Hello,

We mould plastic housings and assemble small household appliances. We want to add a round robot vacuum and mop with direct suction. There is to be no roller brush, because wound hair is what people complain about most. It is for flats with hard floors. We plan 100,000 a year at the cheap end of the market, so cost decides most questions.

It has to get under furniture with 85 mm of clearance and between chair legs 400 mm apart. It should clean at least 10 mm beyond its own side along a skirting. It should drive at 0.25 m/s or more and cross door strips 4 mm high. Dry, it should weigh no more than 2.5 kg. It carries 200 ml of water and at least 150 ml of dust. It runs for 1.5 hours at an average of 20 W from 14.4 V, the voltage of our other cordless goods.

It must notice furniture at a push of less than 5 N, and must not drive off a stair. The owner empties, refills and cleans it, and changes whatever wears on the floor, without tools.

Our dock and remote stay as they are; both signal by infrared. The dock gives 19 V at 0.6 A through two sprung contacts, 82 mm apart and 61.5 mm behind the robot's nose. They work between 6 and 11 mm above the floor. The robot's own contacts must be dead away from the dock. We also sell a plug-in charger with a 5.5 by 2.1 mm barrel plug, and it should fit.

Our largest press takes parts up to 350 mm across, and our moulds may have two side actions at most. The line works with electric screwdrivers and simple fixtures, so please let most parts go in from one side.

Regards

**Design reasoning**

**What the floor and the furniture ask**

The 85 mm gap sets the stack of parts, and the chair legs set the width over the brushes. I aim for a body 75 high and about 320 across, at an estimated 2.1 kg dry.

With the battery ahead of the axle, each drive wheel carries 7 to 8 N and the caster about 3 N. A full tank weighs about 0.34 kg, or 3.3 N. If all of that presses a wet cloth with a friction of 0.5, the drag is 1.7 N. The harder case is the 4 mm strip. A 66 mm tyre has to lift its load over a lever of √(33² − 29²) = 15.7 mm, which takes 8 × 15.7 = 126 N mm, or 0.13 N m a wheel.

**Fitting it all under 75 mm**

The wheels stand on the body's centre line, 230 apart, so the body turns within its own circle. With the axle 40 further back, the nose would sweep a radius of 200.

A blower above the dust bin would give the shortest air path. But the bin's rim is at 64, and a 23 mm blower on it reaches 87 before there is any lid. So the parts lie in a row: caster and battery in front, inlet and bin over the axle, blower behind. The main board lies flat above the battery.

Water could ride inside the body, but would then have to be led through the floor to the cloth. A flat tank under the tail has about 204 cm² inside and needs only 11.2 mm of depth. That is 229 ml gross, and about 205 ml after the tape recesses, filler and baffles.

**Moving dirt to a narrow mouth**

The inlet is 72 wide. Two side brushes at x ±91.5 reach 82 from their axes, so they sweep 347 across, 13.5 beyond the bumper on each side. Between them they leave 19 mm unswept in the middle, which the inlet covers. A soft lip with two wings stands 2.5 above the floor behind the mouth.

Air rises through a throat of 72 by 14.5 into the bin, past a film flap that keeps dust in when the fan stops. It then passes a mesh, a pleated filter, a duct and the blower, and leaves through 21 vents. The vents total about 1,600 mm² against 1,040 mm² in the throat. I estimate 7 m/s in the throat, still to be tested.

**Wheels that stay down**

A wheel on a fixed axle would hang free as soon as the belly or tail rode up on something. Each gear case therefore swings about its motor's axis and lets the wheel drop 16 mm. Full drop trips a switch, which also tells the robot that it has been lifted.

The spring pulls 9.7 N at 20.9 from the pivot, which gives 203 N mm, or 4.1 N at the tyre. That is less than the wheel's load, so on a level floor the arm rests on its upper stop and the body keeps its height. Thrust pulls the arm off that stop only at (50 × 7 − 203) / 42 = 3.5 N, and the drive is rated at 3 N. If someone leans on the robot, the tyres meet ribs in the top shell after 1.5 mm, which spares the pivots.

**Gearing inside a wheel's height**

The wheel motor gives 2.2 mN m at 5,600 rpm. Three stages of 12 to 48 teeth make 64 to 1, so the wheel turns at 87 rpm and the robot moves at 0.30 m/s. At about 70 % efficiency the wheel gets 0.1 N m rated and 0.4 N m at stall. The strip's 0.13 N m is a short overload.

Two stages of 8 to 1 would save a gear. But a 96-tooth wheel of module 0.6 reaches 28.8 below the axle, to 4.2 above the floor, even before its case.

The first pinion and the axle gear are acetal, and the clusters between them PA6. At stall the last mesh carries 400 / 14.4 = 28 N on 3.5 mm of face. With a form factor of 0.3 that is about 44 MPa at the pinion's root, which is high for PA6; at rated torque it is 11 MPa. Before release, either the motor bridges' limit of 0.65 A has to come down or the last cluster needs a stronger plastic. The brush drives use 12 to 42 teeth of module 0.5, again in three stages, for 130 rpm.

**A tank that carries only itself**

If the tank were screwed tight, a slightly thick cloth would take load off the wheels. It floats 0.6 mm on two pegs and two hooks instead, so its own weight presses the cloth. Three felt wicks feed the water. Hook and loop tape sits in recesses, so the tank's floor bears on nearly the whole cloth.

**Touch, edges and docking**

The bumper covers the front half and slides 4 mm on two slotted tabs and two runners. Two sprung levers push it out, and their flags leave optical switches after a quarter of the travel. Lever springs of 0.9 to 1.8 N act about one to one, so a frontal hit trips at 2 × 1.1 × 0.93 = 2.0 N plus friction.

The top 7 mm of the body would stand above a plain bumper, and a low furniture edge could touch it unnoticed. A brow on the bumper therefore rises to 75.3, just above the body. It stands 4.5 clear of the shell, which is more than the travel. A push there acts 45 above the levers, so tabs and runners each take 45 / 80 = 0.56 of it. At a friction of 0.3 the push there has to reach 2.0 / (1 − 2 × 0.3 × 0.56) = 3.0 N.

Three infrared sensors look for drops. The front one is 41 mm ahead of the roller's axis, which leaves 0.14 s at full speed.

No sensor looks backwards, so the controller must let the robot back up only over floor it has just crossed forwards, as the wheel encoders count it. Its program isn't in the model yet. In a turn the tyres sweep 124 behind the axle, and the side sensors lie 58 ahead of it. Once lifted or switched off, the robot has to cross 58 + 124 = 182 mm before that sweep is known floor. It therefore drives its first 200 mm straight ahead, and waits for the owner if something stops it sooner. Later it never backs into the first 182 mm of that run, where a turn would again sweep unknown floor. At worst that leaves 200 − 182 = 18 mm for backing off, and the bumper needs 4 to come free. Set in the dock by hand, it charges, but has to be put on open floor to start.

The charging pads lie 82 apart and 8.8 above the floor. A diode between pads and jack keeps both the pack and the plug-in charger off them. The barrel jack sits in a side panel beside the main switch.

**How the pieces are made**

At 100,000 a year, moulds pay for themselves on nearly every plastic piece. The chassis, top shell, bumper and gear cases are ABS, mostly with 1.8 to 2.5 mm walls, drafted, with pilot holes for tapping screws. The widest piece is the bumper, 318 across.

No mould has more than two slides. The top shell uses one for its vents. The bin cover's hooks are formed by blades of the cavity that pass through windows, so they need none. Bin and cover are clear PC, so the owner sees how full the bin is once the lid is open. Tyres and brush arms are TPE, moulded over their hubs.

The axles are turned steel, the caster stem is cold headed and the pads are stamped brass. Seals, wicks and cloth are die cut. Motors, blower, battery pack, filter, switches, pins and screws are bought.

**Leads, assembly and care**

Leads run in bundles along the bin and wheel wells, with slack at the swinging arms. Plugs differ in pitch or number of pins, so most leads fit only their own kind of socket. The floor and caster sensors share one plug, and their leads have to be told apart. A 220 mm loop lets the top shell stand beside the robot while the button is plugged in.

Wheel modules and brush drives are built on the bench. Nearly everything then drops into the chassis from above: sensors, nozzle, wheel modules, brush drives, levers, battery, board, duct and blower. The bumper follows, then the top shell, with six screws from below.

The owner lifts out the bin, pulls off brushes, tank and cloth, and pulls the caster roller from its notches, all by hand.

**Check against the brief**

The model below still lacks changes named here. Three hold up its release: the tank ramp, the pull-off wheels, and a lower current limit or a stronger last cluster in the wheel drives.

- Furniture gap: met, 75.3 mm. Chair legs: met, 347 mm over the brushes. Skirting reach: met, 13.5 mm.
- Speed: met by calculation, 0.30 m/s at rated load.
- Mass: 2.1 kg by estimate, to be weighed.
- Water: not shown yet. Without its ramp the tank holds about 205 ml when filled level, but 0.25 mm less depth would use up the spare 5 ml, and so might the ramp. The tank's depth has to be worked out again with both. Dust: about 180 ml ahead of the filter, to be tested.
- Running time: 14.4 × 2.4 = 34.6 Wh, and 34.6 / 20 = 1.7 h; to be tested. Blower, wheels and brushes at their ratings take 12 + 6 + 2 = 20 W, so the average depends on the wheels running below theirs.
- Door strips: missed with the tank on, else to be tested. The brush hubs clear them at 5.5 mm, but the tank's floor stands only 3 mm up and can rise only 0.6, so a narrow strip catches it once the wheels are past. Its leading edge needs a ramp on which even the cloth's underside starts above 4 mm; grip while the tail rides over is to be tested.
- Push on the bumper: to be tested, above all on the flanks and at the brow. Stairs: to be tested, in reverse above all after the wheels have slipped. If the count fails there, the robot needs drop sensors behind its wheels.
- Dock contacts and charger plug: met in place and size. Infrared signals: to be tested. Dead contacts: the diode between pads and jack blocks both the pack and the plug-in charger; to be tested with the plug-in charger connected.
- Care without tools: met for bin, tank, cloth, brushes and caster roller; missed for the tyres, which are moulded onto pressed-on hubs. They need wheels that pull off by hand, with room in the wells still to be worked out.
- No roller brush: met. Press size and side actions: met. Fitting from one side: met for most parts. Cost: not costed; moulds, bought parts and assembly have to be priced before release.

Four weak spots stay open. A robot set in the dock by hand can't leave it by itself; the buyer has to be asked whether that will do, or rear drop sensors added. The bristles brush the tyres on every turn; if a wear test shows harm, the brushes have to move. Nothing shuts the wicks, so the tank should come off after mopping until it has a valve. With the lid open, a push of about 10 N on its rim tips the robot, so the hinges need to let the lid go sooner.

design.py (build123d, millimetres) builds the pieces and their assembly, and ends with product, the parts list, where each made piece names the folder of its shop programs. Its other words: bodies: what moves as one, the first standing still; joins: how the copies of a body hold; joints: a tree, each at 0 in the pose drawn; stops: copies that meet at the end of a range; couples: gears, screws, belts and cables; followers: pushed along until they touch; rolls: how it runs on the floor; springs: their two ends; cables: drawn only; order: each copy with the way it comes from, and how far; show: about six seconds of the product at work; along: threaded on before the wire is fixed; bends: pressed aside as the other moves; yearly: how many are made in a year; spec: the ratings, loads, sizes and flows of such a product; drives: what moves each axis; tools: tool points with their payload. Part 1 of 3:

FILE: design.py
"""Round robot vacuum and mop with direct suction. The nose points to -y; +x is the robot's left."""
import math
from functools import cache

from build123d import *


# ---- Moulding
WALL, THIN = 2.5, 1.6
DRAFT, RIB_DRAFT = 1.0, 0.6
PLAY, TIGHT, SNUG = 0.3, 0.05, 0.02
SIDES = (1, -1)  # left, right
TINY, SMALL, MEDIUM, LARGE = 2.0, 2.2, 2.6, 2.9  # tapping screws
PILOT = {TINY: 1.5, SMALL: 1.7, MEDIUM: 2.05, LARGE: 2.3}
CLEAR = {SMALL: 2.5, MEDIUM: 2.9, LARGE: 3.2}
BOSS = {TINY: 4.2, SMALL: 4.6, MEDIUM: 5.3, LARGE: 5.9}


def polar(r, angle, about=(0, 0)):
    return about[0] + r * math.cos(math.radians(angle)), about[1] + r * math.sin(math.radians(angle))


def pair(*points):
    """Each point on the left, and its twin on the right."""
    return [(s * x, y) for s in SIDES for x, y in points]


def lean(height, angle=RIB_DRAFT):
    return height * math.tan(math.radians(angle))


# ---- Body
BUMPER_R, BODY_R, DECK_R = 160, 156.5, 147.5
HEIGHT, SHOULDER_Z = 75, 68
BELLY_Z, LEDGE_Z = 10, 18
FLOOR_Z, PLATE_Z = BELLY_Z + WALL, LEDGE_Z + WALL
BELLY_R, BELLY_TOP_R, BELLY_BLEND, TAIL_Y = 131.5, 137.5, 6, 52
RAMP_Y, RAMP_TOP_Y = -110, -134
STEP_Y, FLANK_Y = 9, -29
LABEL_W, LABEL_Y, LABEL_DEEP = 139, (-84, -60), 0.6
WELL_D, FACET_R, FACET_Z = 7, 14, 14.5
FRONT_WELLS, SIDE_WELLS = pair((66.5, -114.5)), pair((144.5, 23))
REAR_WELLS = pair((72, 118))
FRONT_TOWER_Z, TOWER_Z, TOWER_FLOOR = SHOULDER_Z - WALL - 0.1, 54, 2.5

# ---- Wheels and suspension
TRACK, TYRE_R, TYRE_W = 230, 33, 18
TREAD_BLOCKS, TREAD_DEEP, TREAD_RIB, HUB_R = 30, 1.6, 1.4, 28
TYRE_OPENING, CASE_OPENING = (104, 125.5, -39.5, 36), (85.5, 105, -27, 18)
CASE_X, PIVOT_Y, PIVOT_Z, DROP = 86.5, -50, 42, 19  # the motor's face, the pivot and the arm's swing
MODULE, PINION_TEETH, WHEEL_TEETH, SHIFT = 0.6, 12, 48, 0.25
CENTRES = MODULE * (PINION_TEETH + WHEEL_TEETH) / 2
AXLE = (-PIVOT_Y, TYRE_R - PIVOT_Z)  # in the gear case: x to the rear, y up, z outboard from the motor's face
ARM_ANGLE = math.degrees(math.atan2(AXLE[1], AXLE[0]))
ARCH = math.degrees(math.acos((math.hypot(*AXLE) / CENTRES - 1) / 2))
FIRST_PIN = polar(CENTRES, ARM_ANGLE + ARCH)
SECOND_PIN = polar(CENTRES, ARM_ANGLE, FIRST_PIN)
CASE_WALL, CASE_DEEP, GEAR_ROOM_R, MOTOR_ROOM_R = 1.8, 15, 15.4, 12.8
GEAR_W, CLUSTER_L, OUTPUT_W, END_PLAY, SUNK = 3, 7.2, 3.8, 0.15, 1.4
FIRST_Z, SECOND_Z, OUTPUT_Z = 2.3, 6, 9.7
PEG, PEG_D, PEG_L, PEG_WASHER_Z, LUG, LUG_D = (0, 21), 5, 10, -8.8, (0, -20), 6
CASE_SCREWS = [PEG, (29, -17), (51, 11.5)]
PIN_D, PIN_L, AXLE_D, BUSH_D, BUSH_L = 2, 14, 5, 8, 4
GEAR_PINS = [(FIRST_PIN, 1), (SECOND_PIN, 1.6)]  # place and lower end: blind holes trap each pin between case and cover
BUSH_Z = (1.5, 14.2)
AXLE_Z, HUB_Z, AXLE_END, CENTRE_DEEP = 1.8, 19.15, 28, 1.4
JOURNAL_D, GEAR_SEAT_D, HUB_SEAT_D, SHOULDER_D = AXLE_D - 0.06, 5.2, 4.2, 5.8
KEEPER_Z = BUSH_Z[0] + BUSH_L + END_PLAY  # the shoulder starts here, and keeps the inner bush in its seat
MOTOR_D, MOTOR_L, MOTOR_HOLES = 24.4, 30.8, 17  # size 370 motor: two M3 holes 17 apart, 2 mm shaft, 6.2 boss
MOTOR_BOSS_D, MOTOR_TAPPED, TERMINALS, GEAR_END = 6.2, 4, 18, 6.1
MOTOR_TURN = ARM_ANGLE + ARCH + 90
ENCODER_Z, MAGNET_Z = -MOTOR_L - 1, -MOTOR_L - 4.6
SLEEVE_D, SLEEVE_L, TRUNNION_D, TRUNNION_L, BRACE_Z = 28.4, 9, 8, 7, 9
CAP_W, CAP_T = 6, 2.2
SADDLES = [(CASE_X - PLAY - CAP_W / 2, SLEEVE_D, 18.5), (CASE_X + CASE_DEEP + CASE_WALL + PLAY + CAP_W / 2, TRUNNION_D, 7.6)]  # x, journal, screws from the pivot
LUG_DROPPED_Y = PIVOT_Y + LUG[1] * math.sin(math.radians(DROP))
DROP_SWITCH, DROP_SWITCH_Z, SWITCH_HOLES = (93.4, -65.5), PLATE_Z + 0.5, 6.5  # the dropped arm presses its lever 0.8 past the point where it trips
SWITCH_SCREWS, SWITCH_PEGS = (pair((DROP_SWITCH[0] + s * SWITCH_HOLES / 2, DROP_SWITCH[1])) for s in (-1, 1))
SPRING_X, SPRING_POST_Y, SPRING_POST_Z, SPRING_POST_D, POST_NECK_L = CASE_X - 4.5, 60, 64, 6.5, 8.5
ARM_SPRING_D, ARM_SPRING_WIRE, ARM_SPRING_STRETCH = 7.5, 1, 12  # its hooks, 5.5 inside, go round the peg and the post's neck
SPRING_FROM, SPRING_TO = (PIVOT_Y - PEG_D / 2, PIVOT_Z + PEG[1]), (SPRING_POST_Y + BOSS[SMALL] / 2, SPRING_POST_Z - 4)  # y, z: the hooks bear on the far faces
ARM_SPRING_L = math.dist(SPRING_FROM, SPRING_TO)
WHEEL_WELL, WHEEL_WELL_Z, RIB = (77.2, 126.9, -40.9, 37.4), 69, 1.2
ARM_GAP, TYRE_STOP_Z = (113.6, -26), 2 * TYRE_R + 1.5  # the well's front corner is open to here for the arm

# ---- Side brushes
BRUSH, BRUSH_TURN = (91.5, -90), {1: 2.5, -1: -1}
POCKET_R, POCKET_MOUTH_R = 21, 28.5
BRUSH_HUB_D, BRUSH_Z, BRUSH_TOP_Z, GUARD_T = 20, 5.5, 15.8, 2
ARM_R, ARM_W, ARM_H, TIP_R = 26, 6, 3.8, 82
TUFT_W, TUFT_T, TUFT_ROOT_R, DROOP = 4.2, 1.4, 18, 15
TANG_R, TANG_EYE = 16.5, (11.2, 15, 1.8)  # the eye: from, to, width
TUFT_Z = BRUSH_Z + 0.9 + ARM_H / 2
SQUARE, NECK, NECK_Z, BRUSH_JOURNAL_D = 10, 8.8, 12.8, 14
FINGER = (NECK / 2 + 0.2, 6.2)  # from the axis: a hook's tip, and its finger
BRUSH_MODULE, BRUSH_TEETH = 0.5, 42
BRUSH_CENTRES = BRUSH_MODULE * (PINION_TEETH + BRUSH_TEETH) / 2
BRUSH_PINS = [polar(BRUSH_CENTRES, a) for a in (30, -30)]  # in the brush case: z from the chassis plate
BRUSH_ROOM_R, BRUSH_CASE_H, BRUSH_LID_T, BRUSH_BEARING_D = 11.6, 13.2, 1.8, 17.2
BRUSH_GEAR_W, BRUSH_CLUSTER_L, BRUSH_OUTPUT_W = 2.5, 6.1, 3
BRUSH_CLUSTER_Z, BRUSH_GEAR_Z = (12.3, 8.4), 2.2  # the first cluster's pinion ends well over the output gear's teeth
THRUST_RIB, BRUSH_LIFT = (-0.9, 0.3, 5.4, 9.4), 0.2  # the lid's ribs stand this far over the output gear
BRUSH_EARS = [(27.5, 0), polar(19.5, 150), polar(19.5, -150)]
BRUSH_CASE_TURN = {1: 205, -1: -25}
BRUSH_MOTOR_D, BRUSH_MOTOR_L, BRUSH_MOTOR_TURN, BRUSH_TERMINALS = 32, 19.5, 120, 22  # size 500 motor: two M2 holes 17 apart
BRUSH_MOTOR_HOLES = [polar(MOTOR_HOLES / 2, BRUSH_MOTOR_TURN + a) for a in (0, 180)]

# ---- Caster, pads, inlet, sensors
CASTER_Y, CASTER_WELL_D, CASTER_WELL_Z, SURROUND_R, SURROUND_Y = -110, 47, 31, 30.5, -138.5
ROLLER_D, ROLLER_W, ROLLER_PIN_D, ROLLER_PIN_L, TRAIL = 23, 21, 3, 28, 8
FORK_R, FORK_Z, FORK_TOP_Z, FORK_GAP, CHEEK_X = 22, 8.5, 26.5, 22.6, 18.3
STEM_D, STEM_Z, STEM_BOSS_Z, COLLAR_D, COLLAR_T = 4, 23, 41, 7, 1.2
PAD, PAD_W, PAD_T, PAD_FRAME, PAD_Z = (41, -98.5), 16, 0.4, 23.5, 9.2
TAB_W, TAB_L, TAB_SOCKET_Z, BARB, BARB_L = 13, 9, FLOOR_Z + 2, 0.4, 1.8
BARB_Z = TAB_SOCKET_Z - PAD_Z + PAD_T + 0.05  # from the contact face
INLET_W, INLET_Y, INLET_CORNER, INLET_BEVEL = 72, (-6, 11.5), 5, (3, 2)
THROAT_Y = (-5, 9.5)
INLET_SCREWS = [(x, 21) for x in (-26, 0, 26)]
LIP_T, LIP_Z, WING = 1.5, 2.5, [(38.3, 9), (43.5, -4)]
NOZZLE, NOZZLE_Z, NOZZLE_EARS, NOZZLE_EAR_Z = (-46, 46, -15, 26), (FLOOR_Z + 1.4, 19.6), pair((50, -6)), 17.4
SENSOR_R, SENSOR_ANGLES, CASTER_SENSOR_Y = 143, (0, 66, -66), -97
SENSOR_W, SENSOR_L, SENSOR_H, SENSOR_EAR, WINDOW, PANE_T = 9.4, 22, 8, 14.4, (16, 4.6), 0.3
SENSORS = [*(Rot(0, 0, a) * Pos(0, -SENSOR_R, PLATE_Z) for a in SENSOR_ANGLES), Pos(0, CASTER_SENSOR_Y, CASTER_WELL_Z + WALL)]

# ---- Bumper
TRAVEL, BUMPER_END_Y, BUMPER_Z, CUSHION_T = 4, -2.5, LEDGE_Z - 0.4, 1
FACE_R, EDGE_R, END_BEVEL = BUMPER_R - CUSHION_T, 5, 1.5
BROW_R, BROW_Z = (151.5, 153.3), HEIGHT + PLAY  # the brow clears the shell by more than the travel
RIM_R, RIM_INNER_R, FINGER_R = 157.5, 142, 152
RIM_SCREWS = pair(polar(155.5, -79), polar(155.5, -13))
SLEEVE_BOSS_D, FLANGE_R, FLANGE_Y, FLANGE_END_X, SLOT_FAN, TAB_D = 6, 150, 7, 150, 45, 19
RUNNER_X, RUNNER_Z = 137, PLATE_Z + 0.1  # a runner's inner end, and its sole
PANE_W, PANE_Z = 46, (42, 54)
STRIP_R, STRIP_Z, STRIP_SCREWS = (139.5, 152), 56, pair((40, -140.5))
LEVER, LEVER_Z, LEVER_H, LEVER_POST_D, NOSE_R, FLAG_L = (35, -133), 30, 5, 5.6, 3, 20
FLAG, LEVER_SWING = (-2.5, 0.9), 16  # the flag's edges from the beam, which it leaves after a quarter of the travel
LEVER_TOP_Z = LEVER_Z + LEVER_H / 2 + 0.2
NOSE = polar(FACE_R - WALL - lean(LEVER_Z + LEVER_H / 2 - BUMPER_Z) - NOSE_R, -69)
LEVER_SPRING_X, LEVER_SPRING_Y, LEVER_SPRING_D, LEVER_SPRING_WIRE = 50, (-136.5, -119), 5, 0.4
OPTO, OPTO_Z, OPTO_EAR = (LEVER[0], LEVER[1] + FLAG_L), 17, 6.5

# ---- Top shell, lid and button
LID_R, LID_Y, LID_T, LID_OPEN = 112, 95, 3, 100
DISH, DISH_DEEP = (-17, 17, -LID_Y - 20, -LID_Y + 12), 10
HINGE_X, HINGE_Y, HINGE_Z, HINGE_D, HINGE_L = 48, 103, 70.5, 3, 28
KNUCKLE_W, KNUCKLE_R, KNUCKLE_Y = 16, 4.4, LID_Y - 14
HINGE_CAP_Z, HINGE_CAP_T, HINGE_HOLES = 64.5, 2, pair((11.2, 6.5))
HINGE_SCREWS = pair(*[(HINGE_X + x, HINGE_Y + y) for x, y in HINGE_HOLES])
CATCH, CATCH_D, CATCH_T, CATCH_Z = (0, -72), 8, 2, HEIGHT - LID_T - 0.5  # the magnets meet at CATCH_Z
BUTTON, BUTTON_D, BUTTON_TRAVEL, BUTTON_FLANGE_Z = (0, -132), 18, 0.3, -WALL - PLAY - 1.2
BUTTON_BOARD_Z, BUTTON_SCREWS, TACT_H = 61, pair((16, -132)), 5
VENTS, VENT_PITCH, VENT_W, VENT_Z = 21, 4.6, 2.6, (31, 61)
PANEL_ANGLE, PANEL_R, PANEL_W, PANEL_H, HOOD_W = 30, 146, 50, 25, 43
ROCKER_X, JACK_X = -7, 12

# ---- Air path
BIN_WELL, BIN_WELL_Z = (-67, 67, -22, 50), 69
BIN, BIN_Z, CHIMNEY_Z, FLAP_OPEN = (-63, 63, -20.5, 49.4), (21.6, 64), 43, 30
BIN_MIDDLE, BIN_GUIDES, BEAD = (BIN[2] + BIN[3]) / 2, (-13, 36), (1, 0.7)
KEY_Y, KEY_Z = 2 * BIN_MIDDLE - BIN_GUIDES[1] - RIB, BIN_Z[1] - 25  # turned round, the bin's keys land on the rear guides, 25 too high
DENT_W, DENT_DEEP, DENT_Z = 22, 6, 52
PORT_W, PORT_Z = 72, (28, 40)
FRAME_W, FRAME_H, FRAME_D, FILTER_T, FRAME_SEAL_T = 98, 40, 15, 10, 2
FRAME_KEY, PULL_TAB = (2.5, 1.6), (31, 45, 10)  # the key's width and depth; a tab's x and length
FRAME_Y = BIN[3] - THIN - lean(BIN_Z[1] - BIN_Z[0] - THIN, DRAFT) - 0.72 * FRAME_SEAL_T  # its seal is squeezed by 28 %
CLASP_W, CLASP_Z, CLASP_TIP_Z, CLASP_X = 14, 54, 44, (BIN[1] + 0.5, BIN[1] + 1.8)
FAN, FAN_D, FAN_H, FAN_EYE_D, OUTLET = (0, 96), 64, 23, 34, (4, 30, 44)
DUCT_W, DUCT_R, DUCT_Y, DUCT_FOOT_Z, DUCT_Z, FAN_Z = 85, 30, TAIL_Y - 1.2, PLATE_Z + 1, 44.3, 45.7
FAN_EARS = [polar(38, a) for a in (-10, 110, 190)]
BAFFLE_Y, BAFFLE_Z = FAN[1] + OUTLET[2], 64
FOAM_T, FOAM_H, FOAM_ARC, FOAM_R = 3, 34, 38, BODY_R - WALL - lean(sum(VENT_Z) / 2 - PLATE_Z)

# ---- Battery and main board
PACK, PACK_Y, PACK_Z = (70, 37, 37), -59.5, FLOOR_Z + 1.5
CARRIER, CARRIER_Z, LEG_Z, LEGS = (-42, 42, -110, -26.5), 51.5, 20, pair((30, -86), (30, -33))
BOARD_T, BOARD_W, BOARD_L, BOARD_Y, BOARD_Z = 1.6, 96, 84, -70, 57
BOARD_HOLES = pair((32, -29), (32, 29))
EDGE_SOCKETS = {  # y on each side of the board
    1: {"panel": 32.5, "wheel": 17.5, "drop": 6.6, "brush": -1.2, "floor": -9.8, "bump": -19.4, "pads": -28.2},
    -1: {"blower": 35, "wheel": 22.8, "drop": 11.9, "brush": 4.1, "floor": -4.5, "bump": -14.1, "battery": -25.6},
}
FRONT_SOCKETS = {"receivers": 26, "button": 38.5, "floor": -26, "caster": -37}  # x along its front, clear of the finger dish
PITCH = {"panel": 3, "battery": 3, "pads": 2.5, "wheel": 2, "blower": 2, "bump": 2, "brush": 2, "receivers": 1.5, "button": 1.5, "floor": 1.5, "caster": 1.5, "drop": 1.5}
POWER_PINS, POWER_PEGS = 9.45, 5.13  # Micro-Fit sockets: pins and pegs from the board's edge
PEG_HOLES = [(POWER_PEGS - BOARD_W / 2, EDGE_SOCKETS[-1]["battery"]), *[(BOARD_W / 2 - POWER_PEGS, EDGE_SOCKETS[1]["panel"] + s * 2.35) for s in SIDES]]
SENSOR_SOCKET, BUTTON_SOCKET, STRIP_SOCKET, ENCODER_SOCKET = (-7.6, 0), (8, 2.5), (-24, -143.5), (0, 11.2)  # each on its own board

# ---- Tank and cloth
CLOTH_R, CLOTH_W, EAR_Y, EAR_X, SEAM_Y, BINDING_W, PLY = 160.5, 304, 37, 121.5, 100, 4.5, 1.5
TANK_R, TANK_Z, FLOAT = 154.5, 2 * PLY, 0.6
TANK_TOP_Z = LEDGE_Z - FLOAT
HOOK, HOOK_W, HOOK_Z, TANK_PEGS = (90, 92), 10, 31, pair((52, 130))
FILLER, FILLER_D, FILLER_SUNK = (0, 125), 14, 3
BREATHER, BREATHER_D = (0, 147), 1.3
WICKS, WICK_D, WICK_L, WICK_PROUD = [(x, 86) for x in (-70, 0, 70)], 8, 5, 0.5
TAPE, EAR_TAPE, TAPE_T, TAPE_SUNK = (60, 16), (19, 8), 1.2, 2.2  # hook and loop tape is 2.2 thick when mated
TAPES = [*(Pos(x, 68) for x in (-92, 0, 92)), *(Rot(0, 0, a) * Pos(0, 135) for a in (-36, 0, 36))]
EAR_TAPES = [Pos(s * 136, 45) for s in SIDES]

BASE = (Align.CENTER, Align.CENTER, Align.MIN)
CUT = Mode.SUBTRACT


# ---- Sketches and features that many pieces share
def rect(x0, x1, y0, y1, r=0, grow=0):
    with BuildSketch() as s:
        with Locations(((x0 + x1) / 2, (y0 + y1) / 2)):
            w, h = abs(x1 - x0) + 2 * grow, abs(y1 - y0) + 2 * grow
            RectangleRounded(w, h, r + grow) if r and r + grow > 0 else Rectangle(w, h)
    return s.sketch


def centred(w, h, r=0, at=(0, 0)):
    return rect(at[0] - w / 2, at[0] + w / 2, at[1] - h / 2, at[1] + h / 2, r)


def discs(points, d):
    with BuildSketch() as s:
        with Locations(*points):
            Circle(d / 2)
    return s.sketch


def bar(a, b, w, round_ends=True):
    """A strip w wide from a to b."""
    turn = math.degrees(math.atan2(b[1] - a[1], b[0] - a[0]))
    with BuildSketch() as s:
        with Locations(((a[0] + b[0]) / 2, (a[1] + b[1]) / 2)):
            SlotCenterToCenter(math.dist(a, b), w, rotation=turn) if round_ends else Rectangle(math.dist(a, b), w, rotation=turn)
    return s.sketch


def outline(*points):
    with BuildSketch() as s:
        Polygon(*points, align=None)
    face = s.sketch.face()
    return Sketch([face if face.normal_at().Z > 0 else -face])


def twins(sketch):
    """A sketch on the left, and its mirror image on the right."""
    with BuildSketch() as s:
        add(sketch)
        mirror(about=Plane.YZ)
    return s.sketch


def slab(sketch, z0, z1, mode=Mode.ADD):
    """A straight extrusion from z0 to z1."""
    return extrude(Pos(0, 0, min(z0, z1)) * sketch, amount=abs(z1 - z0), dir=(0, 0, 1), mode=mode)


def block(sketch, z0, z1, angle=RIB_DRAFT, mode=Mode.ADD):
    """A drafted extrusion: the sketch holds at z0, and grows toward z1 (or shrinks, at a negative angle)."""
    neutral = Plane((0, 0, z0), z_dir=(0, 0, z0 - z1))
    solids = [s.draft([f for f in s.faces() if abs(f.normal_at().Z) < 1e-6], neutral, angle) for s in slab(sketch, z0, z1, Mode.PRIVATE).solids()]
    return add(solids, mode=mode)


def posts(points, d, z0, z1, angle=RIB_DRAFT, mode=Mode.ADD):
    """Drafted round posts, d across at z0."""
    radii = (d / 2, d / 2 + lean(abs(z1 - z0), angle))[:: 1 if z1 > z0 else -1]
    with Locations(*[(x, y, min(z0, z1)) for x, y in points]):
        Cone(*radii, abs(z1 - z0), align=BASE, mode=mode)


def rods(points, d, z0, z1, mode=Mode.ADD):
    with Locations(*[(x, y, min(z0, z1)) for x, y in points]):
        Cylinder(d / 2, abs(z1 - z0), align=BASE, mode=mode)


def holes(points, d, z0, z1, lead=0):
    """Plain holes from z0, where they may have a lead-in, to z1."""
    rods(points, d, z0, z1, CUT)
    if lead:
        posts(points, d, z0 + math.copysign(lead, z1 - z0), z0, 45, CUT)


def pilots(points, size, z0, z1):
    """Drafted pilot holes for tapping screws, each with a lead-in at z0."""
    mouth = PILOT[size] + 0.05
    posts(points, mouth, z0, z1, -0.55, CUT)
    posts(points, mouth - 0.2, z0 + math.copysign(0.4, z1 - z0), z0, 45, CUT)


def seats(points, d, z0, z1):
    """Drafted bores for what is pressed in at z0, d across half way down."""
    mouth = d + lean(abs(z1 - z0), 0.8)
    posts(points, mouth, z0, z1, -0.8, CUT)
    posts(points, mouth - 0.1, z0 + math.copysign(0.3, z1 - z0), z0, 45, CUT)


def turned(*points, mode=Mode.ADD):
    """A profile of (radius, z), revolved about z."""
    return revolve(Plane.XZ * outline(*points), Axis.Z, mode=mode)


def across(sketch, x0, x1, mode=Mode.ADD):
    """A sketch of (y, z), extruded along x."""
    return extrude(Plane.YZ.offset(min(x0, x1)) * sketch, amount=abs(x1 - x0), dir=(1, 0, 0), mode=mode)


def along(sketch, y0, y1, mode=Mode.ADD):
    """A sketch of (x, z), extruded along y."""
    return extrude(Plane.XZ.offset(-min(y0, y1)) * sketch, amount=abs(y1 - y0), dir=(0, 1, 0), mode=mode)


def spots(places, x=0, y=0):
    """Where the point (x, y) of each place lies in plan."""
    return [tuple((place * Pos(x, y)).position)[:2] for place in places]


def teeth(module, count):
    """Involute teeth, 20 degrees, the first one on +x. Pinions are shifted out and wheels in."""
    shift, pressure = SHIFT if count == PINION_TEETH else -SHIFT, math.radians(20)
    pitch = module * count / 2
    base, tip, root = pitch * math.cos(pressure), pitch + module * (0.95 + shift), pitch - module * (1.25 - shift)
    involute = lambda a: math.tan(a) - a
    half = lambda r: math.degrees((math.pi / 2 + 2 * shift * math.tan(pressure) - 0.1) / count + involute(pressure) - involute(math.acos(min(base / r, 1))))
    flank = [max(base, root), (max(base, root) + tip) / 2, tip]
    edges = []
    for k in range(count):
        at, following = 360 * k / count, 360 * (k + 1) / count
        for way in SIDES:
            edges.append(Edge.make_three_point_arc(*[polar(r, at + way * half(r)) for r in flank]))
            if root < base:
                edges.append(Edge.make_line(polar(root, at + way * half(root)), polar(base, at + way * half(base))))
        edges.append(Edge.make_line(polar(tip, at - half(tip)), polar(tip, at + half(tip))))
        edges.append(Edge.make_line(polar(root, at + half(root)), polar(root, following - half(root))))
    return Sketch([Face(Wire.combine(edges)[0])])


def brush_case_place(side):
    return Pos(side * BRUSH[0], BRUSH[1], PLATE_Z) * Rot(0, 0, BRUSH_CASE_TURN[side])


def gear_case_place(side):
    return Plane((side * CASE_X, PIVOT_Y, PIVOT_Z), x_dir=(0, side, 0), z_dir=(side, 0, 0)).location


BRUSH_BOSSES = [spots([brush_case_place(s)], *ear)[0] for s in SIDES for ear in BRUSH_EARS]
FAN_BOSSES = [(FAN[0] + x, FAN[1] + y) for x, y in FAN_EARS]
PANEL_TURN = Rot(0, 0, PANEL_ANGLE - 90)  # brings +y to the side panel


# ======== Chassis
@cache
def belly(t=0):
    """What hangs under the ledge, less a skin t thick."""
    low, high, rise = BELLY_Z + t, LEDGE_Z + t, LEDGE_Z - BELLY_Z
    slope = lambda run: math.degrees(math.atan2(run, rise))
    inset = lambda run: t * math.tan(math.radians(90 - slope(run)) / 2)
    flank, ramp, dish = BELLY_TOP_R - BELLY_R, RAMP_Y - RAMP_TOP_Y, POCKET_MOUTH_R - POCKET_R
    with BuildPart() as p:
        posts([(0, 0)], 2 * (BELLY_R - inset(flank)), low, high, slope(flank))
        fillet(p.edges().sort_by(Axis.Z)[0], BELLY_BLEND - t)
        across(outline((RAMP_Y + inset(ramp), low), (RAMP_TOP_Y + inset(ramp), high), (-BODY_R, high), (-BODY_R, low)), -BODY_R, BODY_R, CUT)
        with BuildPart():  # the caster's surround, flat at the front
            posts([(0, CASTER_Y)], 2 * (SURROUND_R - 4.5 - inset(4.5)), low, high, slope(4.5))
            across(outline((SURROUND_Y + 3.5 + inset(3.5), low), (SURROUND_Y + inset(3.5), high), (-BODY_R, high), (-BODY_R, low)), -BODY_R, BODY_R, CUT)
        across(outline((TAIL_Y - t - 0.3, low), (TAIL_Y - t, high), (BODY_R, high), (BODY_R, low)), -BODY_R, BODY_R, CUT)
        with BuildPart(mode=Mode.PRIVATE) as pocket:
            mouth = POCKET_MOUTH_R + inset(dish)
            turned((0, high), (POCKET_R + inset(dish), high), (mouth, low), (mouth + 8, low - 0.3), (mouth + 8, low - 1), (0, low - 1))
            fillet(pocket.edges().filter_by(GeomType.CIRCLE).filter_by(lambda e: abs(e.radius - mouth) < 0.01), BELLY_BLEND - t)
        with Locations(*pair(BRUSH)):
            add(pocket.part, mode=CUT)
        posts(FRONT_WELLS, 2 * (FACET_R - 1.5 + 0.7 * t), FACET_Z + t, low, 20, CUT)
    return p.part


def plan():
    """The body from above: narrow inside the bumper, full behind it."""
    flanks = rect(-DECK_R, DECK_R, FLANK_Y, STEP_Y)
    return discs([(0, 0)], 2 * DECK_R) + flanks + (discs([(0, 0)], 2 * BODY_R) & rect(-BUMPER_R, BUMPER_R, STEP_Y, BUMPER_R))


def inlet(grow=0, y=INLET_Y):
    """The suction mouth, round at its front corners."""
    half = INLET_W / 2
    return rect(-half, half, *y, INLET_CORNER, grow) + rect(-half, half, y[0] + INLET_CORNER + 1, y[1], 0, grow)


def throat(grow=0):
    return inlet(grow, THROAT_Y)


def funnel(low, z0, high, z1):
    """Cuts a passage that changes from one section to another."""
    return loft([Pos(0, 0, z0) * low, Pos(0, 0, z1) * high], ruled=True, mode=CUT)


def wheel_well():
    """The wall round a wheel and its gear case."""
    return rect(*WHEEL_WELL, 1, RIB) - rect(*WHEEL_WELL, 1)


def baffle():
    """The wall across the tail, behind which the blower's air spreads to the vents."""
    return rect(-BODY_R, BODY_R, BAFFLE_Y - RIB, BAFFLE_Y)


def lip_line(w):
    """The lip behind the inlet and its two wings, w wide."""
    y = INLET_Y[1] + LIP_T / 2
    corner = (WING[0][0], y)
    return twins(bar((0, y), corner, w) + bar(corner, WING[0], w) + bar(*WING, w))


def chassis_fittings():
    """All that stands inside the chassis."""
    root, (x0, x1, y0, y1) = BELLY_Z + 0.5, BIN_WELL
    with BuildPart() as p:
        # bin well, open at the rear for the fan duct, and the ribs that the bin stands on
        block(rect(*BIN_WELL, 5, 1.9) - rect(*BIN_WELL, 5, 0.65) - rect(-DUCT_W / 2 - 1, DUCT_W / 2 + 1, 0, BODY_R), BIN_WELL_Z, root, 0.55)
        block(twins(rect(57, 58.4, y0 + 4, y1 - 6)), BIN_Z[0], root)
        guides = [rect(BIN[1] + 0.25, x1 + 1, y, y + RIB) for y in BIN_GUIDES] + [rect(52, 53.2, y0 - 1, BIN[2] - 0.1), rect(52, 53.2, BIN[3] + 0.25, y1 + 1)]
        block(twins(Sketch() + guides), BIN_Z[1], root, 0.55)
        # bosses of the nozzle
        posts(NOZZLE_EARS, BOSS[SMALL], NOZZLE_EAR_Z, root)
        # battery pocket, and the bosses of the board carrier
        sides = (-PACK[0] / 2, PACK[0] / 2, PACK_Y - PACK[1] / 2, PACK_Y + PACK[1] / 2)
        block(rect(*sides, 0.2, 1.8) - rect(*sides, 0.2, 0.6), 28, root)
        posts(LEGS, BOSS[MEDIUM] + 1, LEG_Z, root)
        # wheel wells, which the top shell roofs; the spring leaves by a notch
        block(twins(wheel_well() - rect(0, ARM_GAP[0], PIVOT_Y, ARM_GAP[1])), WHEEL_WELL_Z, root, 0.55)
        block(twins(centred(ARM_SPRING_D + 0.8, 6, at=(SPRING_X + 0.2, WHEEL_WELL[3]))), SPRING_POST_Z - POST_NECK_L, HEIGHT, mode=CUT)
        # the baffle, notched for the blower's outlet
        end = math.sqrt((BODY_R - WALL - 1.1) ** 2 - BAFFLE_Y ** 2)
        block(baffle() & centred(2 * end, 3 * BODY_R), BAFFLE_Z, LEDGE_Z + 0.5, 0.55)
        block(rect(*OUTLET[:2], BAFFLE_Y - 3, BAFFLE_Y + 2, 0, 0.15), FAN_Z - 0.15, HEIGHT, mode=CUT)
        # saddles of the suspension pivots
        for x, journal, reach in SADDLES:
            block(twins(rect(x - 0.9, x + 0.9, PIVOT_Y - reach, PIVOT_Y + reach)), PIVOT_Z, root)
            posts(pair((x, PIVOT_Y - reach), (x, PIVOT_Y + reach)), BOSS[SMALL] - 0.3, PIVOT_Z, root, 0.55)
            for s in SIDES:
                across(discs([(PIVOT_Y, PIVOT_Z)], journal + PLAY), s * (x - CAP_W / 2), s * (x + CAP_W / 2), CUT)
        # stops of the arms, seats of the wheel-drop switches, spring posts
        stop_z, end = PIVOT_Z + LUG[1] + 2.5, CASE_X + CASE_DEEP
        up, down = PIVOT_Y + LUG_D / 2 + lean(2.5), LUG_DROPPED_Y - LUG_D / 2 - lean(1.5)
        block(twins(rect(SADDLES[0][0], SADDLES[1][0], up, up + WALL) + rect(end - 1.2, end + 1.5, down - 8, down)), stop_z, root)
        block(twins(Sketch() + [rect(x, x + THIN, up + 1, up + 9.5) for x in (end - 11, end - 4)]), stop_z - 3.5, root)
        block(twins(centred(11.4, 2.6, at=DROP_SWITCH)), DROP_SWITCH_Z, root)
        posts(SWITCH_SCREWS, BOSS[TINY], DROP_SWITCH_Z, root)
        posts(SWITCH_PEGS, 1.85, DROP_SWITCH_Z + 4, PLATE_Z)
        posts(pair((SPRING_X, SPRING_POST_Y)), SPRING_POST_D, SPRING_POST_Z - POST_NECK_L, LEDGE_Z + 0.5)
        posts(pair((SPRING_X, SPRING_POST_Y)), BOSS[SMALL] - 0.1, SPRING_POST_Z, SPRING_POST_Z - POST_NECK_L)
        block(twins(rect(SPRING_X - 0.7, SPRING_X + 0.7, SPRING_POST_Y, SPRING_POST_Y + 14)), SPRING_POST_Z - 14, LEDGE_Z + 0.5)
        # caster well with the bearing of its stem
        posts([(0, CASTER_Y)], CASTER_WELL_D + 2 * WALL - 0.8, CASTER_WELL_Z + WALL, root, DRAFT)
        posts([(0, CASTER_Y)], 2 * STEM_D, STEM_BOSS_Z, CASTER_WELL_Z)
        # towers of the six shell screws
        posts(FRONT_WELLS, WELL_D + 2.4, FRONT_TOWER_Z, root)
        block(twins(centred(TAB_D - 2, RIB, at=FRONT_WELLS[0])), FRONT_TOWER_Z, root, 0.55)  # fins that carry the bumper's tabs
        posts(SIDE_WELLS + REAR_WELLS, WELL_D + 2.6, TOWER_Z, LEDGE_Z + 0.5)
        # bosses of the brush drives, the fan and the sensors
        posts(BRUSH_BOSSES, BOSS[MEDIUM], PLATE_Z + BRUSH_CASE_H - BRUSH_LID_T, root)
        posts(FAN_BOSSES, BOSS[MEDIUM], DUCT_Z - CASE_WALL, LEDGE_Z + 0.5)
        for place in SENSORS:
            posts(spots([place], SENSOR_EAR), BOSS[SMALL], place.position.Z + SENSOR_H - THIN, place.position.Z - 1)
        # bumper levers: posts, spring cradles and the seats of their switches
        posts(pair(LEVER), LEVER_POST_D + 2.4, LEVER_Z - LEVER_H / 2 - 0.1, root)
        posts(pair(LEVER), LEVER_POST_D - 0.1, LEVER_TOP_Z, LEVER_Z - LEVER_H, 0.55)
        x, y, half = LEVER_SPRING_X, LEVER_SPRING_Y[1] + 0.05, LEVER_SPRING_D / 2 + 0.3
        block(twins(rect(x - half - 1.3, x + half + 1.3, y - 5, y + THIN) - rect(x - half, x + half, y - 6, y)), LEVER_Z + 4, root)
        block(twins(rect(x - 0.7, x + 0.7, y - 5, y + 0.5)), LEVER_Z - LEVER_SPRING_D / 2 - 0.1, root)
        posts(pair((OPTO[0] + OPTO_EAR, OPTO[1])), BOSS[SMALL], OPTO_Z + 2, root)
        block(twins(centred(1.4, 13.4, at=OPTO)), OPTO_Z, root)
        block(twins(centred(2.4, 15, at=OPTO) - centred(4, 12.3, at=OPTO)), OPTO_Z + 2, root)
        # sockets for the tabs of the charging pads
        block(twins(centred(3.2, TAB_W + 3, at=(PAD[0] - PAD_W / 2 + PAD_T / 2, PAD[1])) + centred(3.2, TAB_W + 3, at=(PAD[0] + PAD_W / 2 - PAD_T / 2, PAD[1]))), TAB_SOCKET_Z, root)
        # catches of the tank, grooves of the side panel, and the lip that locates the top shell
        block(twins(rect(HOOK[0] + 1.3, HOOK[0] + 3.1, HOOK[1] - HOOK_W / 2 - 1, HOOK[1] + HOOK_W / 2 + 1)), HOOK_Z, LEDGE_Z + 0.5)
        groove = rect(PANEL_W / 2 - 2.6, PANEL_W / 2 + 1.8, PANEL_R - 1.8, PANEL_R + WALL + 1.8) - rect(0, PANEL_W / 2 + 0.35, PANEL_R - 0.3, PANEL_R + WALL + 0.3)
        block(PANEL_TURN * twins(groove), PLATE_Z + 18, LEDGE_Z + 0.5)
        lip = discs([(0, 0)], 2 * (BODY_R - WALL - 0.25)) - discs([(0, 0)], 2 * (BODY_R - WALL - 1.45))
        slab((lip & rect(-BODY_R, BODY_R, STEP_Y + WALL + 1, BODY_R)) - PANEL_TURN * rect(-PANEL_W / 2 - 4, PANEL_W / 2 + 4, 0, BODY_R), LEDGE_Z + 1.5, PLATE_Z + 2.5)
        # ribs that stiffen the tail, and guide the fan duct
        ribs = [((54, 46), (60, BAFFLE_Y - RIB / 2)), ((57.5, 104), (108, 104)), ((55.5, 74), (104, 74)), ((104, 46), (104, 104))]
        block(twins(Sketch() + [bar(*rib, 1.2, False) for rib in ribs] - rect(0, 70, 0, 53)), PLATE_Z + 9, LEDGE_Z + 1.5)
        slab(fan_duct_plan(1.5) - fan_duct_plan(PLAY) - rect(-BODY_R, BODY_R, 0, TAIL_Y + 3), LEDGE_Z + 1.5, DUCT_FOOT_Z + 2)
        add(under_chassis(WALL / 2), mode=CUT)
    return p.part


def under_chassis(t):
    """All that lies under the chassis' floor, and t into it."""
    with BuildPart() as p:
        slab(centred(3 * BUMPER_R, 3 * BUMPER_R), -BUMPER_R, LEDGE_Z + t)
        add(belly(t), mode=CUT)
    return p.part


def make_chassis():
    fittings = chassis_fittings()
    with BuildPart() as p:
        slab(plan(), LEDGE_Z, PLATE_Z)
        add(belly())
        add(belly(WALL), mode=CUT)
        add(fittings)
        # seats of the charging pads, and the recess for the rating label
        block(twins(centred(PAD_FRAME - 1, PAD_FRAME - 1, 1.5, PAD)), PAD_Z, BELLY_Z + 0.2, 25)
        slab(rect(-LABEL_W / 2, LABEL_W / 2, *LABEL_Y), BELLY_Z - 1, BELLY_Z + LABEL_DEEP, CUT)
        slab(twins(centred(1.2, TAB_W - 0.08, at=(PAD[0] - PAD_W / 2 + 0.4, PAD[1])) + centred(1.2, TAB_W - 0.08, at=(PAD[0] + PAD_W / 2 - 0.4, PAD[1]))), PAD_Z - 1, FLOOR_Z + 3, CUT)
        # wheel openings, inlet and the slots of its lip
        block(twins(rect(*TYRE_OPENING) + rect(*CASE_OPENING)), BELLY_Z - 1, PLATE_Z, DRAFT, CUT)
        slab(inlet() + lip_line(LIP_T + 0.2), BELLY_Z - 1, FLOOR_Z + 1, CUT)
        funnel(inlet(0, (INLET_Y[0] - INLET_BEVEL[0], INLET_Y[1])), BELLY_Z, inlet(), BELLY_Z + INLET_BEVEL[1])
        holes(INLET_SCREWS, CLEAR[MEDIUM], BELLY_Z - 1, FLOOR_Z + 1)
        # caster well
        posts([(0, CASTER_Y)], CASTER_WELL_D, BELLY_Z, CASTER_WELL_Z, -DRAFT, CUT)
        holes([(0, CASTER_Y)], STEM_D + 0.15, CASTER_WELL_Z, STEM_BOSS_Z, 0.3)
        # screw wells, and the cores of the spring posts and fan bosses
        posts(FRONT_WELLS, WELL_D, FACET_Z - 1, FRONT_TOWER_Z - TOWER_FLOOR, -RIB_DRAFT, CUT)
        posts(SIDE_WELLS + REAR_WELLS, WELL_D, LEDGE_Z, TOWER_Z - TOWER_FLOOR, -RIB_DRAFT, CUT)
        holes(FRONT_WELLS + SIDE_WELLS + REAR_WELLS, CLEAR[LARGE], TOWER_Z - 5, FRONT_TOWER_Z)
        posts(pair((SPRING_X, SPRING_POST_Y)), 3.4, SPRING_POST_Z - POST_NECK_L - 2, LEDGE_Z, mode=CUT)
        posts(FAN_BOSSES, 2.6, DUCT_Z - 11.5, LEDGE_Z, mode=CUT)
        # brush shafts, sensor windows, and the tank's hooks and pegs
        holes(pair(BRUSH), BRUSH_BEARING_D + PLAY, LEDGE_Z, PLATE_Z)
        for place in SENSORS:
            extrude(place * centred(WINDOW[0] + 0.2, WINDOW[1] + 0.2, 1.1), amount=WALL, dir=(0, 0, -1), mode=CUT)
            pilots(spots([place], SENSOR_EAR), SMALL, place.position.Z + SENSOR_H - THIN, place.position.Z - 0.5)
        slab(twins(rect(HOOK[0] - 2.6, HOOK[0] + 1.1, HOOK[1] - HOOK_W / 2 - 0.4, HOOK[1] + HOOK_W / 2 + 0.4)), LEDGE_Z, PLATE_Z, CUT)
        holes(TANK_PEGS, 4.3, LEDGE_Z, PLATE_Z, 0.4)
        # pilot holes
        for x, journal, reach in SADDLES:
            pilots(pair((x, PIVOT_Y - reach), (x, PIVOT_Y + reach)), SMALL, PIVOT_Z, PIVOT_Z - 12)
        pilots(LEGS, MEDIUM, LEG_Z, FLOOR_Z)
        pilots(SWITCH_SCREWS, TINY, DROP_SWITCH_Z, DROP_SWITCH_Z - 6)
        pilots(NOZZLE_EARS, SMALL, NOZZLE_EAR_Z, NOZZLE_EAR_Z - 5.8)
        pilots(BRUSH_BOSSES, MEDIUM, PLATE_Z + BRUSH_CASE_H - BRUSH_LID_T, PLATE_Z)
        pilots(FAN_BOSSES, MEDIUM, DUCT_Z - CASE_WALL, DUCT_Z - 9.5)
        pilots(pair((SPRING_X, SPRING_POST_Y)), SMALL, SPRING_POST_Z, SPRING_POST_Z - 7.5)
        pilots(pair(LEVER), MEDIUM, LEVER_TOP_Z, PLATE_Z)
        pilots(pair((OPTO[0] + OPTO_EAR, OPTO[1])), SMALL, OPTO_Z + 2, OPTO_Z - 3.8)
    return p.part


# ======== Top shell, lid and button
@cache
def drum(radius, z0, z1, edge, t=0):
    """A drafted drum with a rounded top edge, less a skin t thick; it is open below z0."""
    low = z0 - bool(t)
    with BuildPart() as p:
        posts([(0, 0)], 2 * (radius - t + lean(z0 - low)), low, z1 - t, -RIB_DRAFT)
        fillet(p.edges().sort_by(Axis.Z)[-1], edge - t)
    return p.part


def ahead_of(y, z, way=1):
    """All that lies ahead of a drafted plane through (y, z); behind it, if way is -1."""
    far, tilt = 2 * BUMPER_R, lean(HEIGHT + 10, DRAFT)
    with BuildPart() as p:
        across(outline((y + way * tilt, z - HEIGHT - 10), (y - way * tilt, z + HEIGHT + 10), (-way * far, z + HEIGHT + 10), (-way * far, z - HEIGHT - 10)), -far, far)
    return p.part


def lid_plan(grow=0):
    with BuildSketch() as s:
        add(discs([(0, 0)], 2 * (LID_R + grow)) & centred(2 * BODY_R, 2 * (LID_Y + grow)))
        fillet(s.vertices().filter_by(lambda v: abs(v.Y) > LID_Y - 1), 6 + grow)
    return s.sketch


@cache
def shell_body(t=0):
    """The top shell's outside, less a skin t thick."""
    with BuildPart() as p:
        add(drum(BODY_R, PLATE_Z, SHOULDER_Z, EDGE_R, t))
        block(rect(-2 * BODY_R, 2 * BODY_R, -2 * BODY_R, STEP_Y + t), PLATE_Z - 2, HEIGHT, RIB_DRAFT, CUT)
        add(drum(DECK_R, PLATE_Z, HEIGHT, EDGE_R - 1, t))
        slab(Pos(0, 0.4) * lid_plan(0.8 + t), HEIGHT - LID_T - t, HEIGHT, CUT)
        block(rect(*DISH, 8, t), HEIGHT - DISH_DEEP - t, HEIGHT, DRAFT, CUT)  # a fingertip gets under the lid here
    return p.part


def shell_front():
    """Where the top shell is open to the bumper."""
    with BuildPart() as p:
        add(ahead_of(-12, PLATE_Z))
        slab(centred(5 * BUMPER_R, 5 * BUMPER_R), SHOULDER_Z + 0.4, 3 * HEIGHT, CUT)
        slab(rect(*DISH, 0, WALL + 2), HEIGHT - DISH_DEEP - 2 * WALL, HEIGHT, CUT)  # the finger dish hangs lower
    return p.part


def panel_notch():
    with BuildPart() as p:
        block(PANEL_TURN * rect(-HOOD_W / 2 - 0.2, HOOD_W / 2 + 0.2, PANEL_R, BODY_R + 4), PLATE_Z + PANEL_H + 0.1, PLATE_Z - 1, DRAFT)
    return p.part


def vent_slots():
    with BuildSketch() as s:
        with Locations((0, sum(VENT_Z) / 2)), GridLocations(VENT_PITCH, 0, VENTS, 1):
            SlotOverall(VENT_Z[1] - VENT_Z[0], VENT_W, rotation=90)
    return s.sketch


def make_top_shell():
    ceiling, recess = HEIGHT - WALL, HEIGHT - LID_T
    with BuildPart() as p:
        # bosses, the collar over the bin well, and ribs
        posts(SIDE_WELLS + REAR_WELLS, BOSS[LARGE], TOWER_Z, HEIGHT)
        rods(FRONT_WELLS, SLEEVE_BOSS_D, FRONT_TOWER_Z, SHOULDER_Z + PLAY)
        posts(FRONT_WELLS, SLEEVE_BOSS_D + 2.6, SHOULDER_Z + PLAY, HEIGHT)
        block(twins(centred(TAB_D - 2, RIB, at=FRONT_WELLS[0])), SHOULDER_Z + PLAY, HEIGHT)
        posts(BUTTON_SCREWS, BOSS[SMALL], BUTTON_BOARD_Z + BOARD_T, HEIGHT)
        posts(HINGE_SCREWS, BOSS[SMALL], HINGE_CAP_Z, HEIGHT)
        block(twins(rect(HINGE_X - HINGE_L / 2 + PLAY, HINGE_X + HINGE_L / 2 - PLAY, LID_Y + 3, HINGE_Y + 3.6)), HINGE_Z - 3, HEIGHT)  # saddles of the hinge pins
        rods([CATCH], CATCH_D + 3, CATCH_Z - CATCH_T - THIN, HEIGHT)
        slab(rect(*BIN_WELL, 5, 3.6), BIN_WELL_Z + 0.1, HEIGHT)
        # rims on the wheel wells and the baffle, and a splash guard ahead of each tyre
        block(twins(wheel_well()), WHEEL_WELL_Z + 0.1, HEIGHT)
        block(baffle(), BAFFLE_Z + 0.1, HEIGHT)
        block(twins(rect(TRACK / 2 - TYRE_W / 2, ARM_GAP[0] - 0.6, WHEEL_WELL[2] - RIB, WHEEL_WELL[2])), PIVOT_Z + 8, HEIGHT, 0.55)
        # under a foot the tyres come up against these ribs, which spares the pivots
        block(twins(Sketch() + [centred(TYRE_W, RIB, at=(TRACK / 2, y)) for y in (-2.5, 2.5)]), TYRE_STOP_Z, HEIGHT)
        with BuildSketch(mode=Mode.PRIVATE) as ribs:
            with PolarLocations((LID_R + DECK_R) / 2 + 0.5, 12, 15):
                Rectangle(DECK_R - LID_R - 2, 1.2)
        slab(ribs.sketch, ceiling - 2.6, HEIGHT)
        add(shell_body(WALL / 2), mode=Mode.INTERSECT)
        add(shell_body() - shell_body(WALL) - shell_front())
        # openings
        slab(rect(*BIN_WELL, 5, 0.6), BIN_WELL_Z, HEIGHT, CUT)
        holes([BUTTON], BUTTON_D + 0.4, HEIGHT, ceiling - 1, 0.4)
        knuckles = rect(HINGE_X - KNUCKLE_W / 2 - PLAY, HINGE_X + KNUCKLE_W / 2 + PLAY, KNUCKLE_Y - 0.5, HINGE_Y + 5.3)
        block(twins(knuckles), HEIGHT, HINGE_Z - 4, DRAFT, CUT)
        block(twins(centred(HINGE_L + 1, HINGE_D + 0.1, at=(HINGE_X, HINGE_Y))), HINGE_Z + HINGE_D / 2 + 0.05, HINGE_Z - 4, DRAFT, CUT)
        holes([CATCH], CATCH_D + 0.1, recess, CATCH_Z - CATCH_T - 0.05)
        add(panel_notch(), mode=CUT)
        along(vent_slots(), BAFFLE_Y + 2, BUMPER_R, CUT)
        # pilot holes
        pilots(FRONT_WELLS, LARGE, FRONT_TOWER_Z, ceiling + 1)
        pilots(REAR_WELLS, LARGE, TOWER_Z, ceiling - 1)
        pilots(SIDE_WELLS, LARGE, TOWER_Z, SHOULDER_Z - 1.4)
        pilots(BUTTON_SCREWS, SMALL, BUTTON_BOARD_Z + BOARD_T, ceiling)
        pilots(HINGE_SCREWS, SMALL, HINGE_CAP_Z, ceiling)
    return p.part


def make_lid():
    """Open, its knuckles lie on the shell's edge; a push of about 10 N on its rim then tips the whole robot."""
    under, top, low = HEIGHT - LID_T, HINGE_Z + KNUCKLE_R, HINGE_Z - KNUCKLE_R
    with BuildPart() as p:
        slab(lid_plan(), under, HEIGHT)
        chamfer(p.edges().group_by(Axis.Z)[-1], 0.5)
        knuckle = discs([(HINGE_Y, HINGE_Z)], 2 * KNUCKLE_R) + outline((HINGE_Y, top), (KNUCKLE_Y, top), (KNUCKLE_Y, under), (LID_Y + 2, low), (HINGE_Y, low))
        for s in SIDES:
            x = s * HINGE_X
            across(knuckle, x - KNUCKLE_W / 2, x + KNUCKLE_W / 2)
            # three drafted cheeks, cored out from below
            block(centred(KNUCKLE_W + 2, 52, at=(x, LID_Y)) - centred(KNUCKLE_W, 50, at=(x, LID_Y)), under, low - 1, DRAFT, CUT)
            block(Sketch() + [rect(x + k * 1.1, x + k * (KNUCKLE_W / 2 - 2.2), KNUCKLE_Y - 1, HINGE_Y + 2.5) for k in SIDES], under, low - 1, DRAFT, CUT)
        across(discs([(HINGE_Y, HINGE_Z)], HINGE_D + 0.2), -LID_R, LID_R, CUT)
        block(twins(rect(45, 46.3, 0, 26)), BIN_Z[1] + THIN + 0.1, under)  # ribs that keep the bin on its seal
        holes([CATCH], CATCH_D + 0.1, under, CATCH_Z + CATCH_T + 0.05)
    return p.part


def make_hinge_cap():
    """A strap under one hinge pin: two tongues hold the pin up in its saddles, and two fingers stop its ends."""
    end, axis = HINGE_L / 2, HINGE_Z - HINGE_CAP_Z
    with BuildPart() as p:
        slab(rect(-end - 1.7, end + 1.7, -2.5, HINGE_HOLES[0][1] + 3, 1), -HINGE_CAP_T, 0)
        block(twins(rect(KNUCKLE_W / 2 + 1.5, end + 0.5, -1, 1)), axis - HINGE_D / 2 - 0.05, 0, DRAFT)
        block(twins(rect(end + 0.2, end + 1.5, -1.3, 1.3)), axis + 1, 0, DRAFT)
        holes(HINGE_HOLES, CLEAR[SMALL], -HINGE_CAP_T, 0)
    return p.part


def make_button():
    """z = 0 is the top face. It rests on its switch, with play over the flange so that no tolerance can hold the switch down."""
    stem = BUTTON_BOARD_Z + BOARD_T + TACT_H - HEIGHT
    with BuildPart() as p:
        r = BUTTON_D / 2
        turned((0, 0), (r - 0.5, 0), (r, -0.5), (r, -WALL - PLAY), (r + 1.4, -WALL - PLAY), (r + 1.4, BUTTON_FLANGE_Z), (r - THIN - 0.1, BUTTON_FLANGE_Z), (r - THIN - 0.2, -1.8), (0, -1.8))
        block(centred(3.2, 1) + centred(1, 3.2), stem, -1, DRAFT)
    return p.part

def make_side_panel():
    """z points out of the robot from the plate's inner face; y is up."""
    with BuildPart() as p:
        slab(centred(PANEL_W, PANEL_H), 0, WALL)
        block(centred(HOOD_W, PANEL_H), WALL, BODY_R - PANEL_R - 2, -RIB_DRAFT)
        block(centred(HOOD_W - 3, PANEL_H - 3, 2), WALL, BODY_R - PANEL_R, DRAFT, CUT)
        slab(centred(19.1, 12.8, at=(ROCKER_X, 0)), 0, WALL, CUT)  # cut-out of a KCD1 rocker switch
        holes([(JACK_X, 0)], 8.2, 0, WALL)  # M8 panel jack
    return p.part


def make_board_carrier():
    top = CARRIER_Z + CASE_WALL
    bosses = [(x, BOARD_Y + y) for x, y in BOARD_HOLES]
    with BuildPart() as p:
        slab(rect(*CARRIER, 4), CARRIER_Z, top)
        posts(LEGS, 8.4, LEG_Z, CARRIER_Z)
        posts(LEGS, 5.4, LEG_Z + WALL, top, mode=CUT)
        holes(LEGS, CLEAR[MEDIUM], LEG_Z, LEG_Z + WALL)
        posts(bosses, BOSS[SMALL] + 0.4, BOARD_Z, top)
        slab(twins(rect(18, 19.3, PACK_Y - 16, PACK_Y + 16)), PACK_Z + PACK[2], CARRIER_Z)  # ribs that hold the pack down
        slab(centred(44, 16, 3, (0, -96)), CARRIER_Z, top, CUT)
        pilots(bosses, SMALL, BOARD_Z, CARRIER_Z)
    return p.part


# ======== Bumper
def bumper_wall(t0, t1, z0, z1, half_width):
    """The part of the bumper's face that lies t0 to t1 under its outside."""
    r = lambda z, t: FACE_R - lean(z - BUMPER_Z) - t
    with BuildPart() as p:
        turned((r(z0, t0), z0), (r(z1, t0), z1), (r(z1, t1), z1), (r(z0, t1), z0))
        slab(rect(-half_width, half_width, -2 * BUMPER_R, BUMPER_END_Y - END_BEVEL - 0.5), z0, z1, Mode.INTERSECT)
    return p.part


def fan_slot():
    """The sleeve rests in the slot's point, which centres the bumper; from there it can go aft and 2.8 to either side.
    A hit on one flank so swings the bumper about the far sleeve, and the near one doesn't rub."""
    with BuildSketch() as s:
        add(discs([(0, 0)], 2 * (TRAVEL - PLAY)) & outline((0, 0), *[polar(2 * TRAVEL, -90 + k * SLOT_FAN) for k in SIDES]))
        offset(amount=(SLEEVE_BOSS_D + PLAY) / 2)
    return s.sketch


def make_bumper():
    under = SHOULDER_Z - WALL
    with BuildPart() as p:
        posts(RIM_SCREWS, BOSS[SMALL] - 0.5, BUMPER_Z, SHOULDER_Z, 0.55)
        posts(STRIP_SCREWS, BOSS[SMALL], STRIP_Z, SHOULDER_Z)
        add(drum(FACE_R, BUMPER_Z, SHOULDER_Z, EDGE_R, THIN), mode=Mode.INTERSECT)
        add(drum(FACE_R, BUMPER_Z, SHOULDER_Z, EDGE_R) - drum(FACE_R, BUMPER_Z, SHOULDER_Z, EDGE_R, WALL))
        holes([(0, FLANGE_Y)], 2 * FLANGE_R, under, SHOULDER_Z)
        slab(twins(outline((FLANGE_END_X - 12, -40), (FLANGE_END_X, -19), (FLANGE_END_X, 0), (FLANGE_END_X - 12, 0))), under, SHOULDER_Z, CUT)  # room to yaw
        # a brow just higher than the shell, so that no furniture edge meets the shell first
        taper = lean(BROW_Z - SHOULDER_Z)
        turned((BROW_R[0], SHOULDER_Z - 1), (BROW_R[1], SHOULDER_Z - 1), (BROW_R[1] - taper, BROW_Z), (BROW_R[0] + taper, BROW_Z))
        add(ahead_of(BUMPER_END_Y, BUMPER_Z, -1), mode=CUT)
        bevel = Pos(FACE_R - END_BEVEL, BUMPER_END_Y) * outline((-1, 1), (4, -4), (4, 1))
        block(twins(bevel), BUMPER_Z, SHOULDER_Z, mode=CUT)
        # slotted tabs, which slide on the sleeves of the front shell screws
        x, y = FRONT_WELLS[0]
        slab(twins(bar((x, y - 12), (x, y), TAB_D)), under, SHOULDER_Z)
        slab(twins(Pos(x, y - PLAY / 2) * fan_slot()), under, SHOULDER_Z, CUT)
        # a runner on each rear boss slides on the chassis' ledge, so that the bumper can't cock on its tabs
        x, y = RIM_SCREWS[1]
        block(twins(rect(RUNNER_X, x, y - RIB / 2, y + RIB / 2)), RUNNER_Z, under, 0.55)
        slab(twins(rect(RUNNER_X - 0.5, x - 4, y - WALL / 2, y + WALL / 2)), under, SHOULDER_Z)
        pilots(RIM_SCREWS, SMALL, BUMPER_Z, BUMPER_Z + 9)
        pilots(STRIP_SCREWS, SMALL, STRIP_Z, under)
        along(pane_outline(0.15), -BUMPER_R, -RIM_INNER_R + 10, CUT)
    return p.part


def pane_outline(grow=0):
    return rect(-PANE_W / 2, PANE_W / 2, *PANE_Z, 3, grow)


def make_bumper_window():
    """Infrared-clear pane with a flange behind the bumper's wall."""
    with BuildPart() as p:
        add(bumper_wall(0, WALL + 0.5, PANE_Z[0] - 1, PANE_Z[1] + 1, PANE_W))
        along(pane_outline(), -BUMPER_R, 0, Mode.INTERSECT)
        add(bumper_wall(WALL + 0.03, WALL + 1.2, PANE_Z[0] - 2, PANE_Z[1] + 2, PANE_W / 2 + 2))
    return p.part


def make_bumper_rim():
    with BuildSketch() as s:
        add(discs([(0, 0)], 2 * RIM_R) & rect(-BUMPER_R, BUMPER_R, -BUMPER_R, BUMPER_END_Y))
        add(discs(RIM_SCREWS, 6.6))
        Circle(RIM_INNER_R, mode=CUT)
        add(discs(pair(BRUSH), 2 * POCKET_R), mode=CUT)
        add(outline((-21, -139), (-14.5, -149), (14.5, -149), (21, -139)), mode=CUT)  # notches for the drop sensors
        add(twins(outline((120, -73), (127, -72), (136, -59), (138.8, FLANK_Y - 0.5), (120, FLANK_Y - 0.5))), mode=CUT)
        add(discs([(0, 0)], 2 * FINGER_R) & rect(-BUMPER_R, BUMPER_R, FLANK_Y - 0.5, 0), mode=CUT)
        fillet(s.vertices().filter_by(lambda v: 10 < abs(v.X) < 25 and math.hypot(v.X, v.Y) < FINGER_R), 3)
        fillet(s.vertices().filter_by(lambda v: abs(v.Y - FLANK_Y + 0.5) < 0.01 and abs(v.X) > DECK_R), 2.5)
        chamfer(s.vertices().filter_by(lambda v: v.Y > BUMPER_END_Y - 0.01 and abs(v.X) > FINGER_R + 1), END_BEVEL)
    with BuildPart() as p:
        slab(s.sketch, BUMPER_Z - WALL, BUMPER_Z)
        holes(RIM_SCREWS, 4.8, BUMPER_Z - WALL, BUMPER_Z - WALL + 0.6)
        holes(RIM_SCREWS, CLEAR[SMALL], BUMPER_Z - WALL, BUMPER_Z)
    return p.part


def make_cushion():
    with BuildPart() as p:
        add(bumper_wall(-CUSHION_T, 0, BUMPER_Z + 1, BUMPER_Z + 9, BUMPER_R + 1))
    return p.part
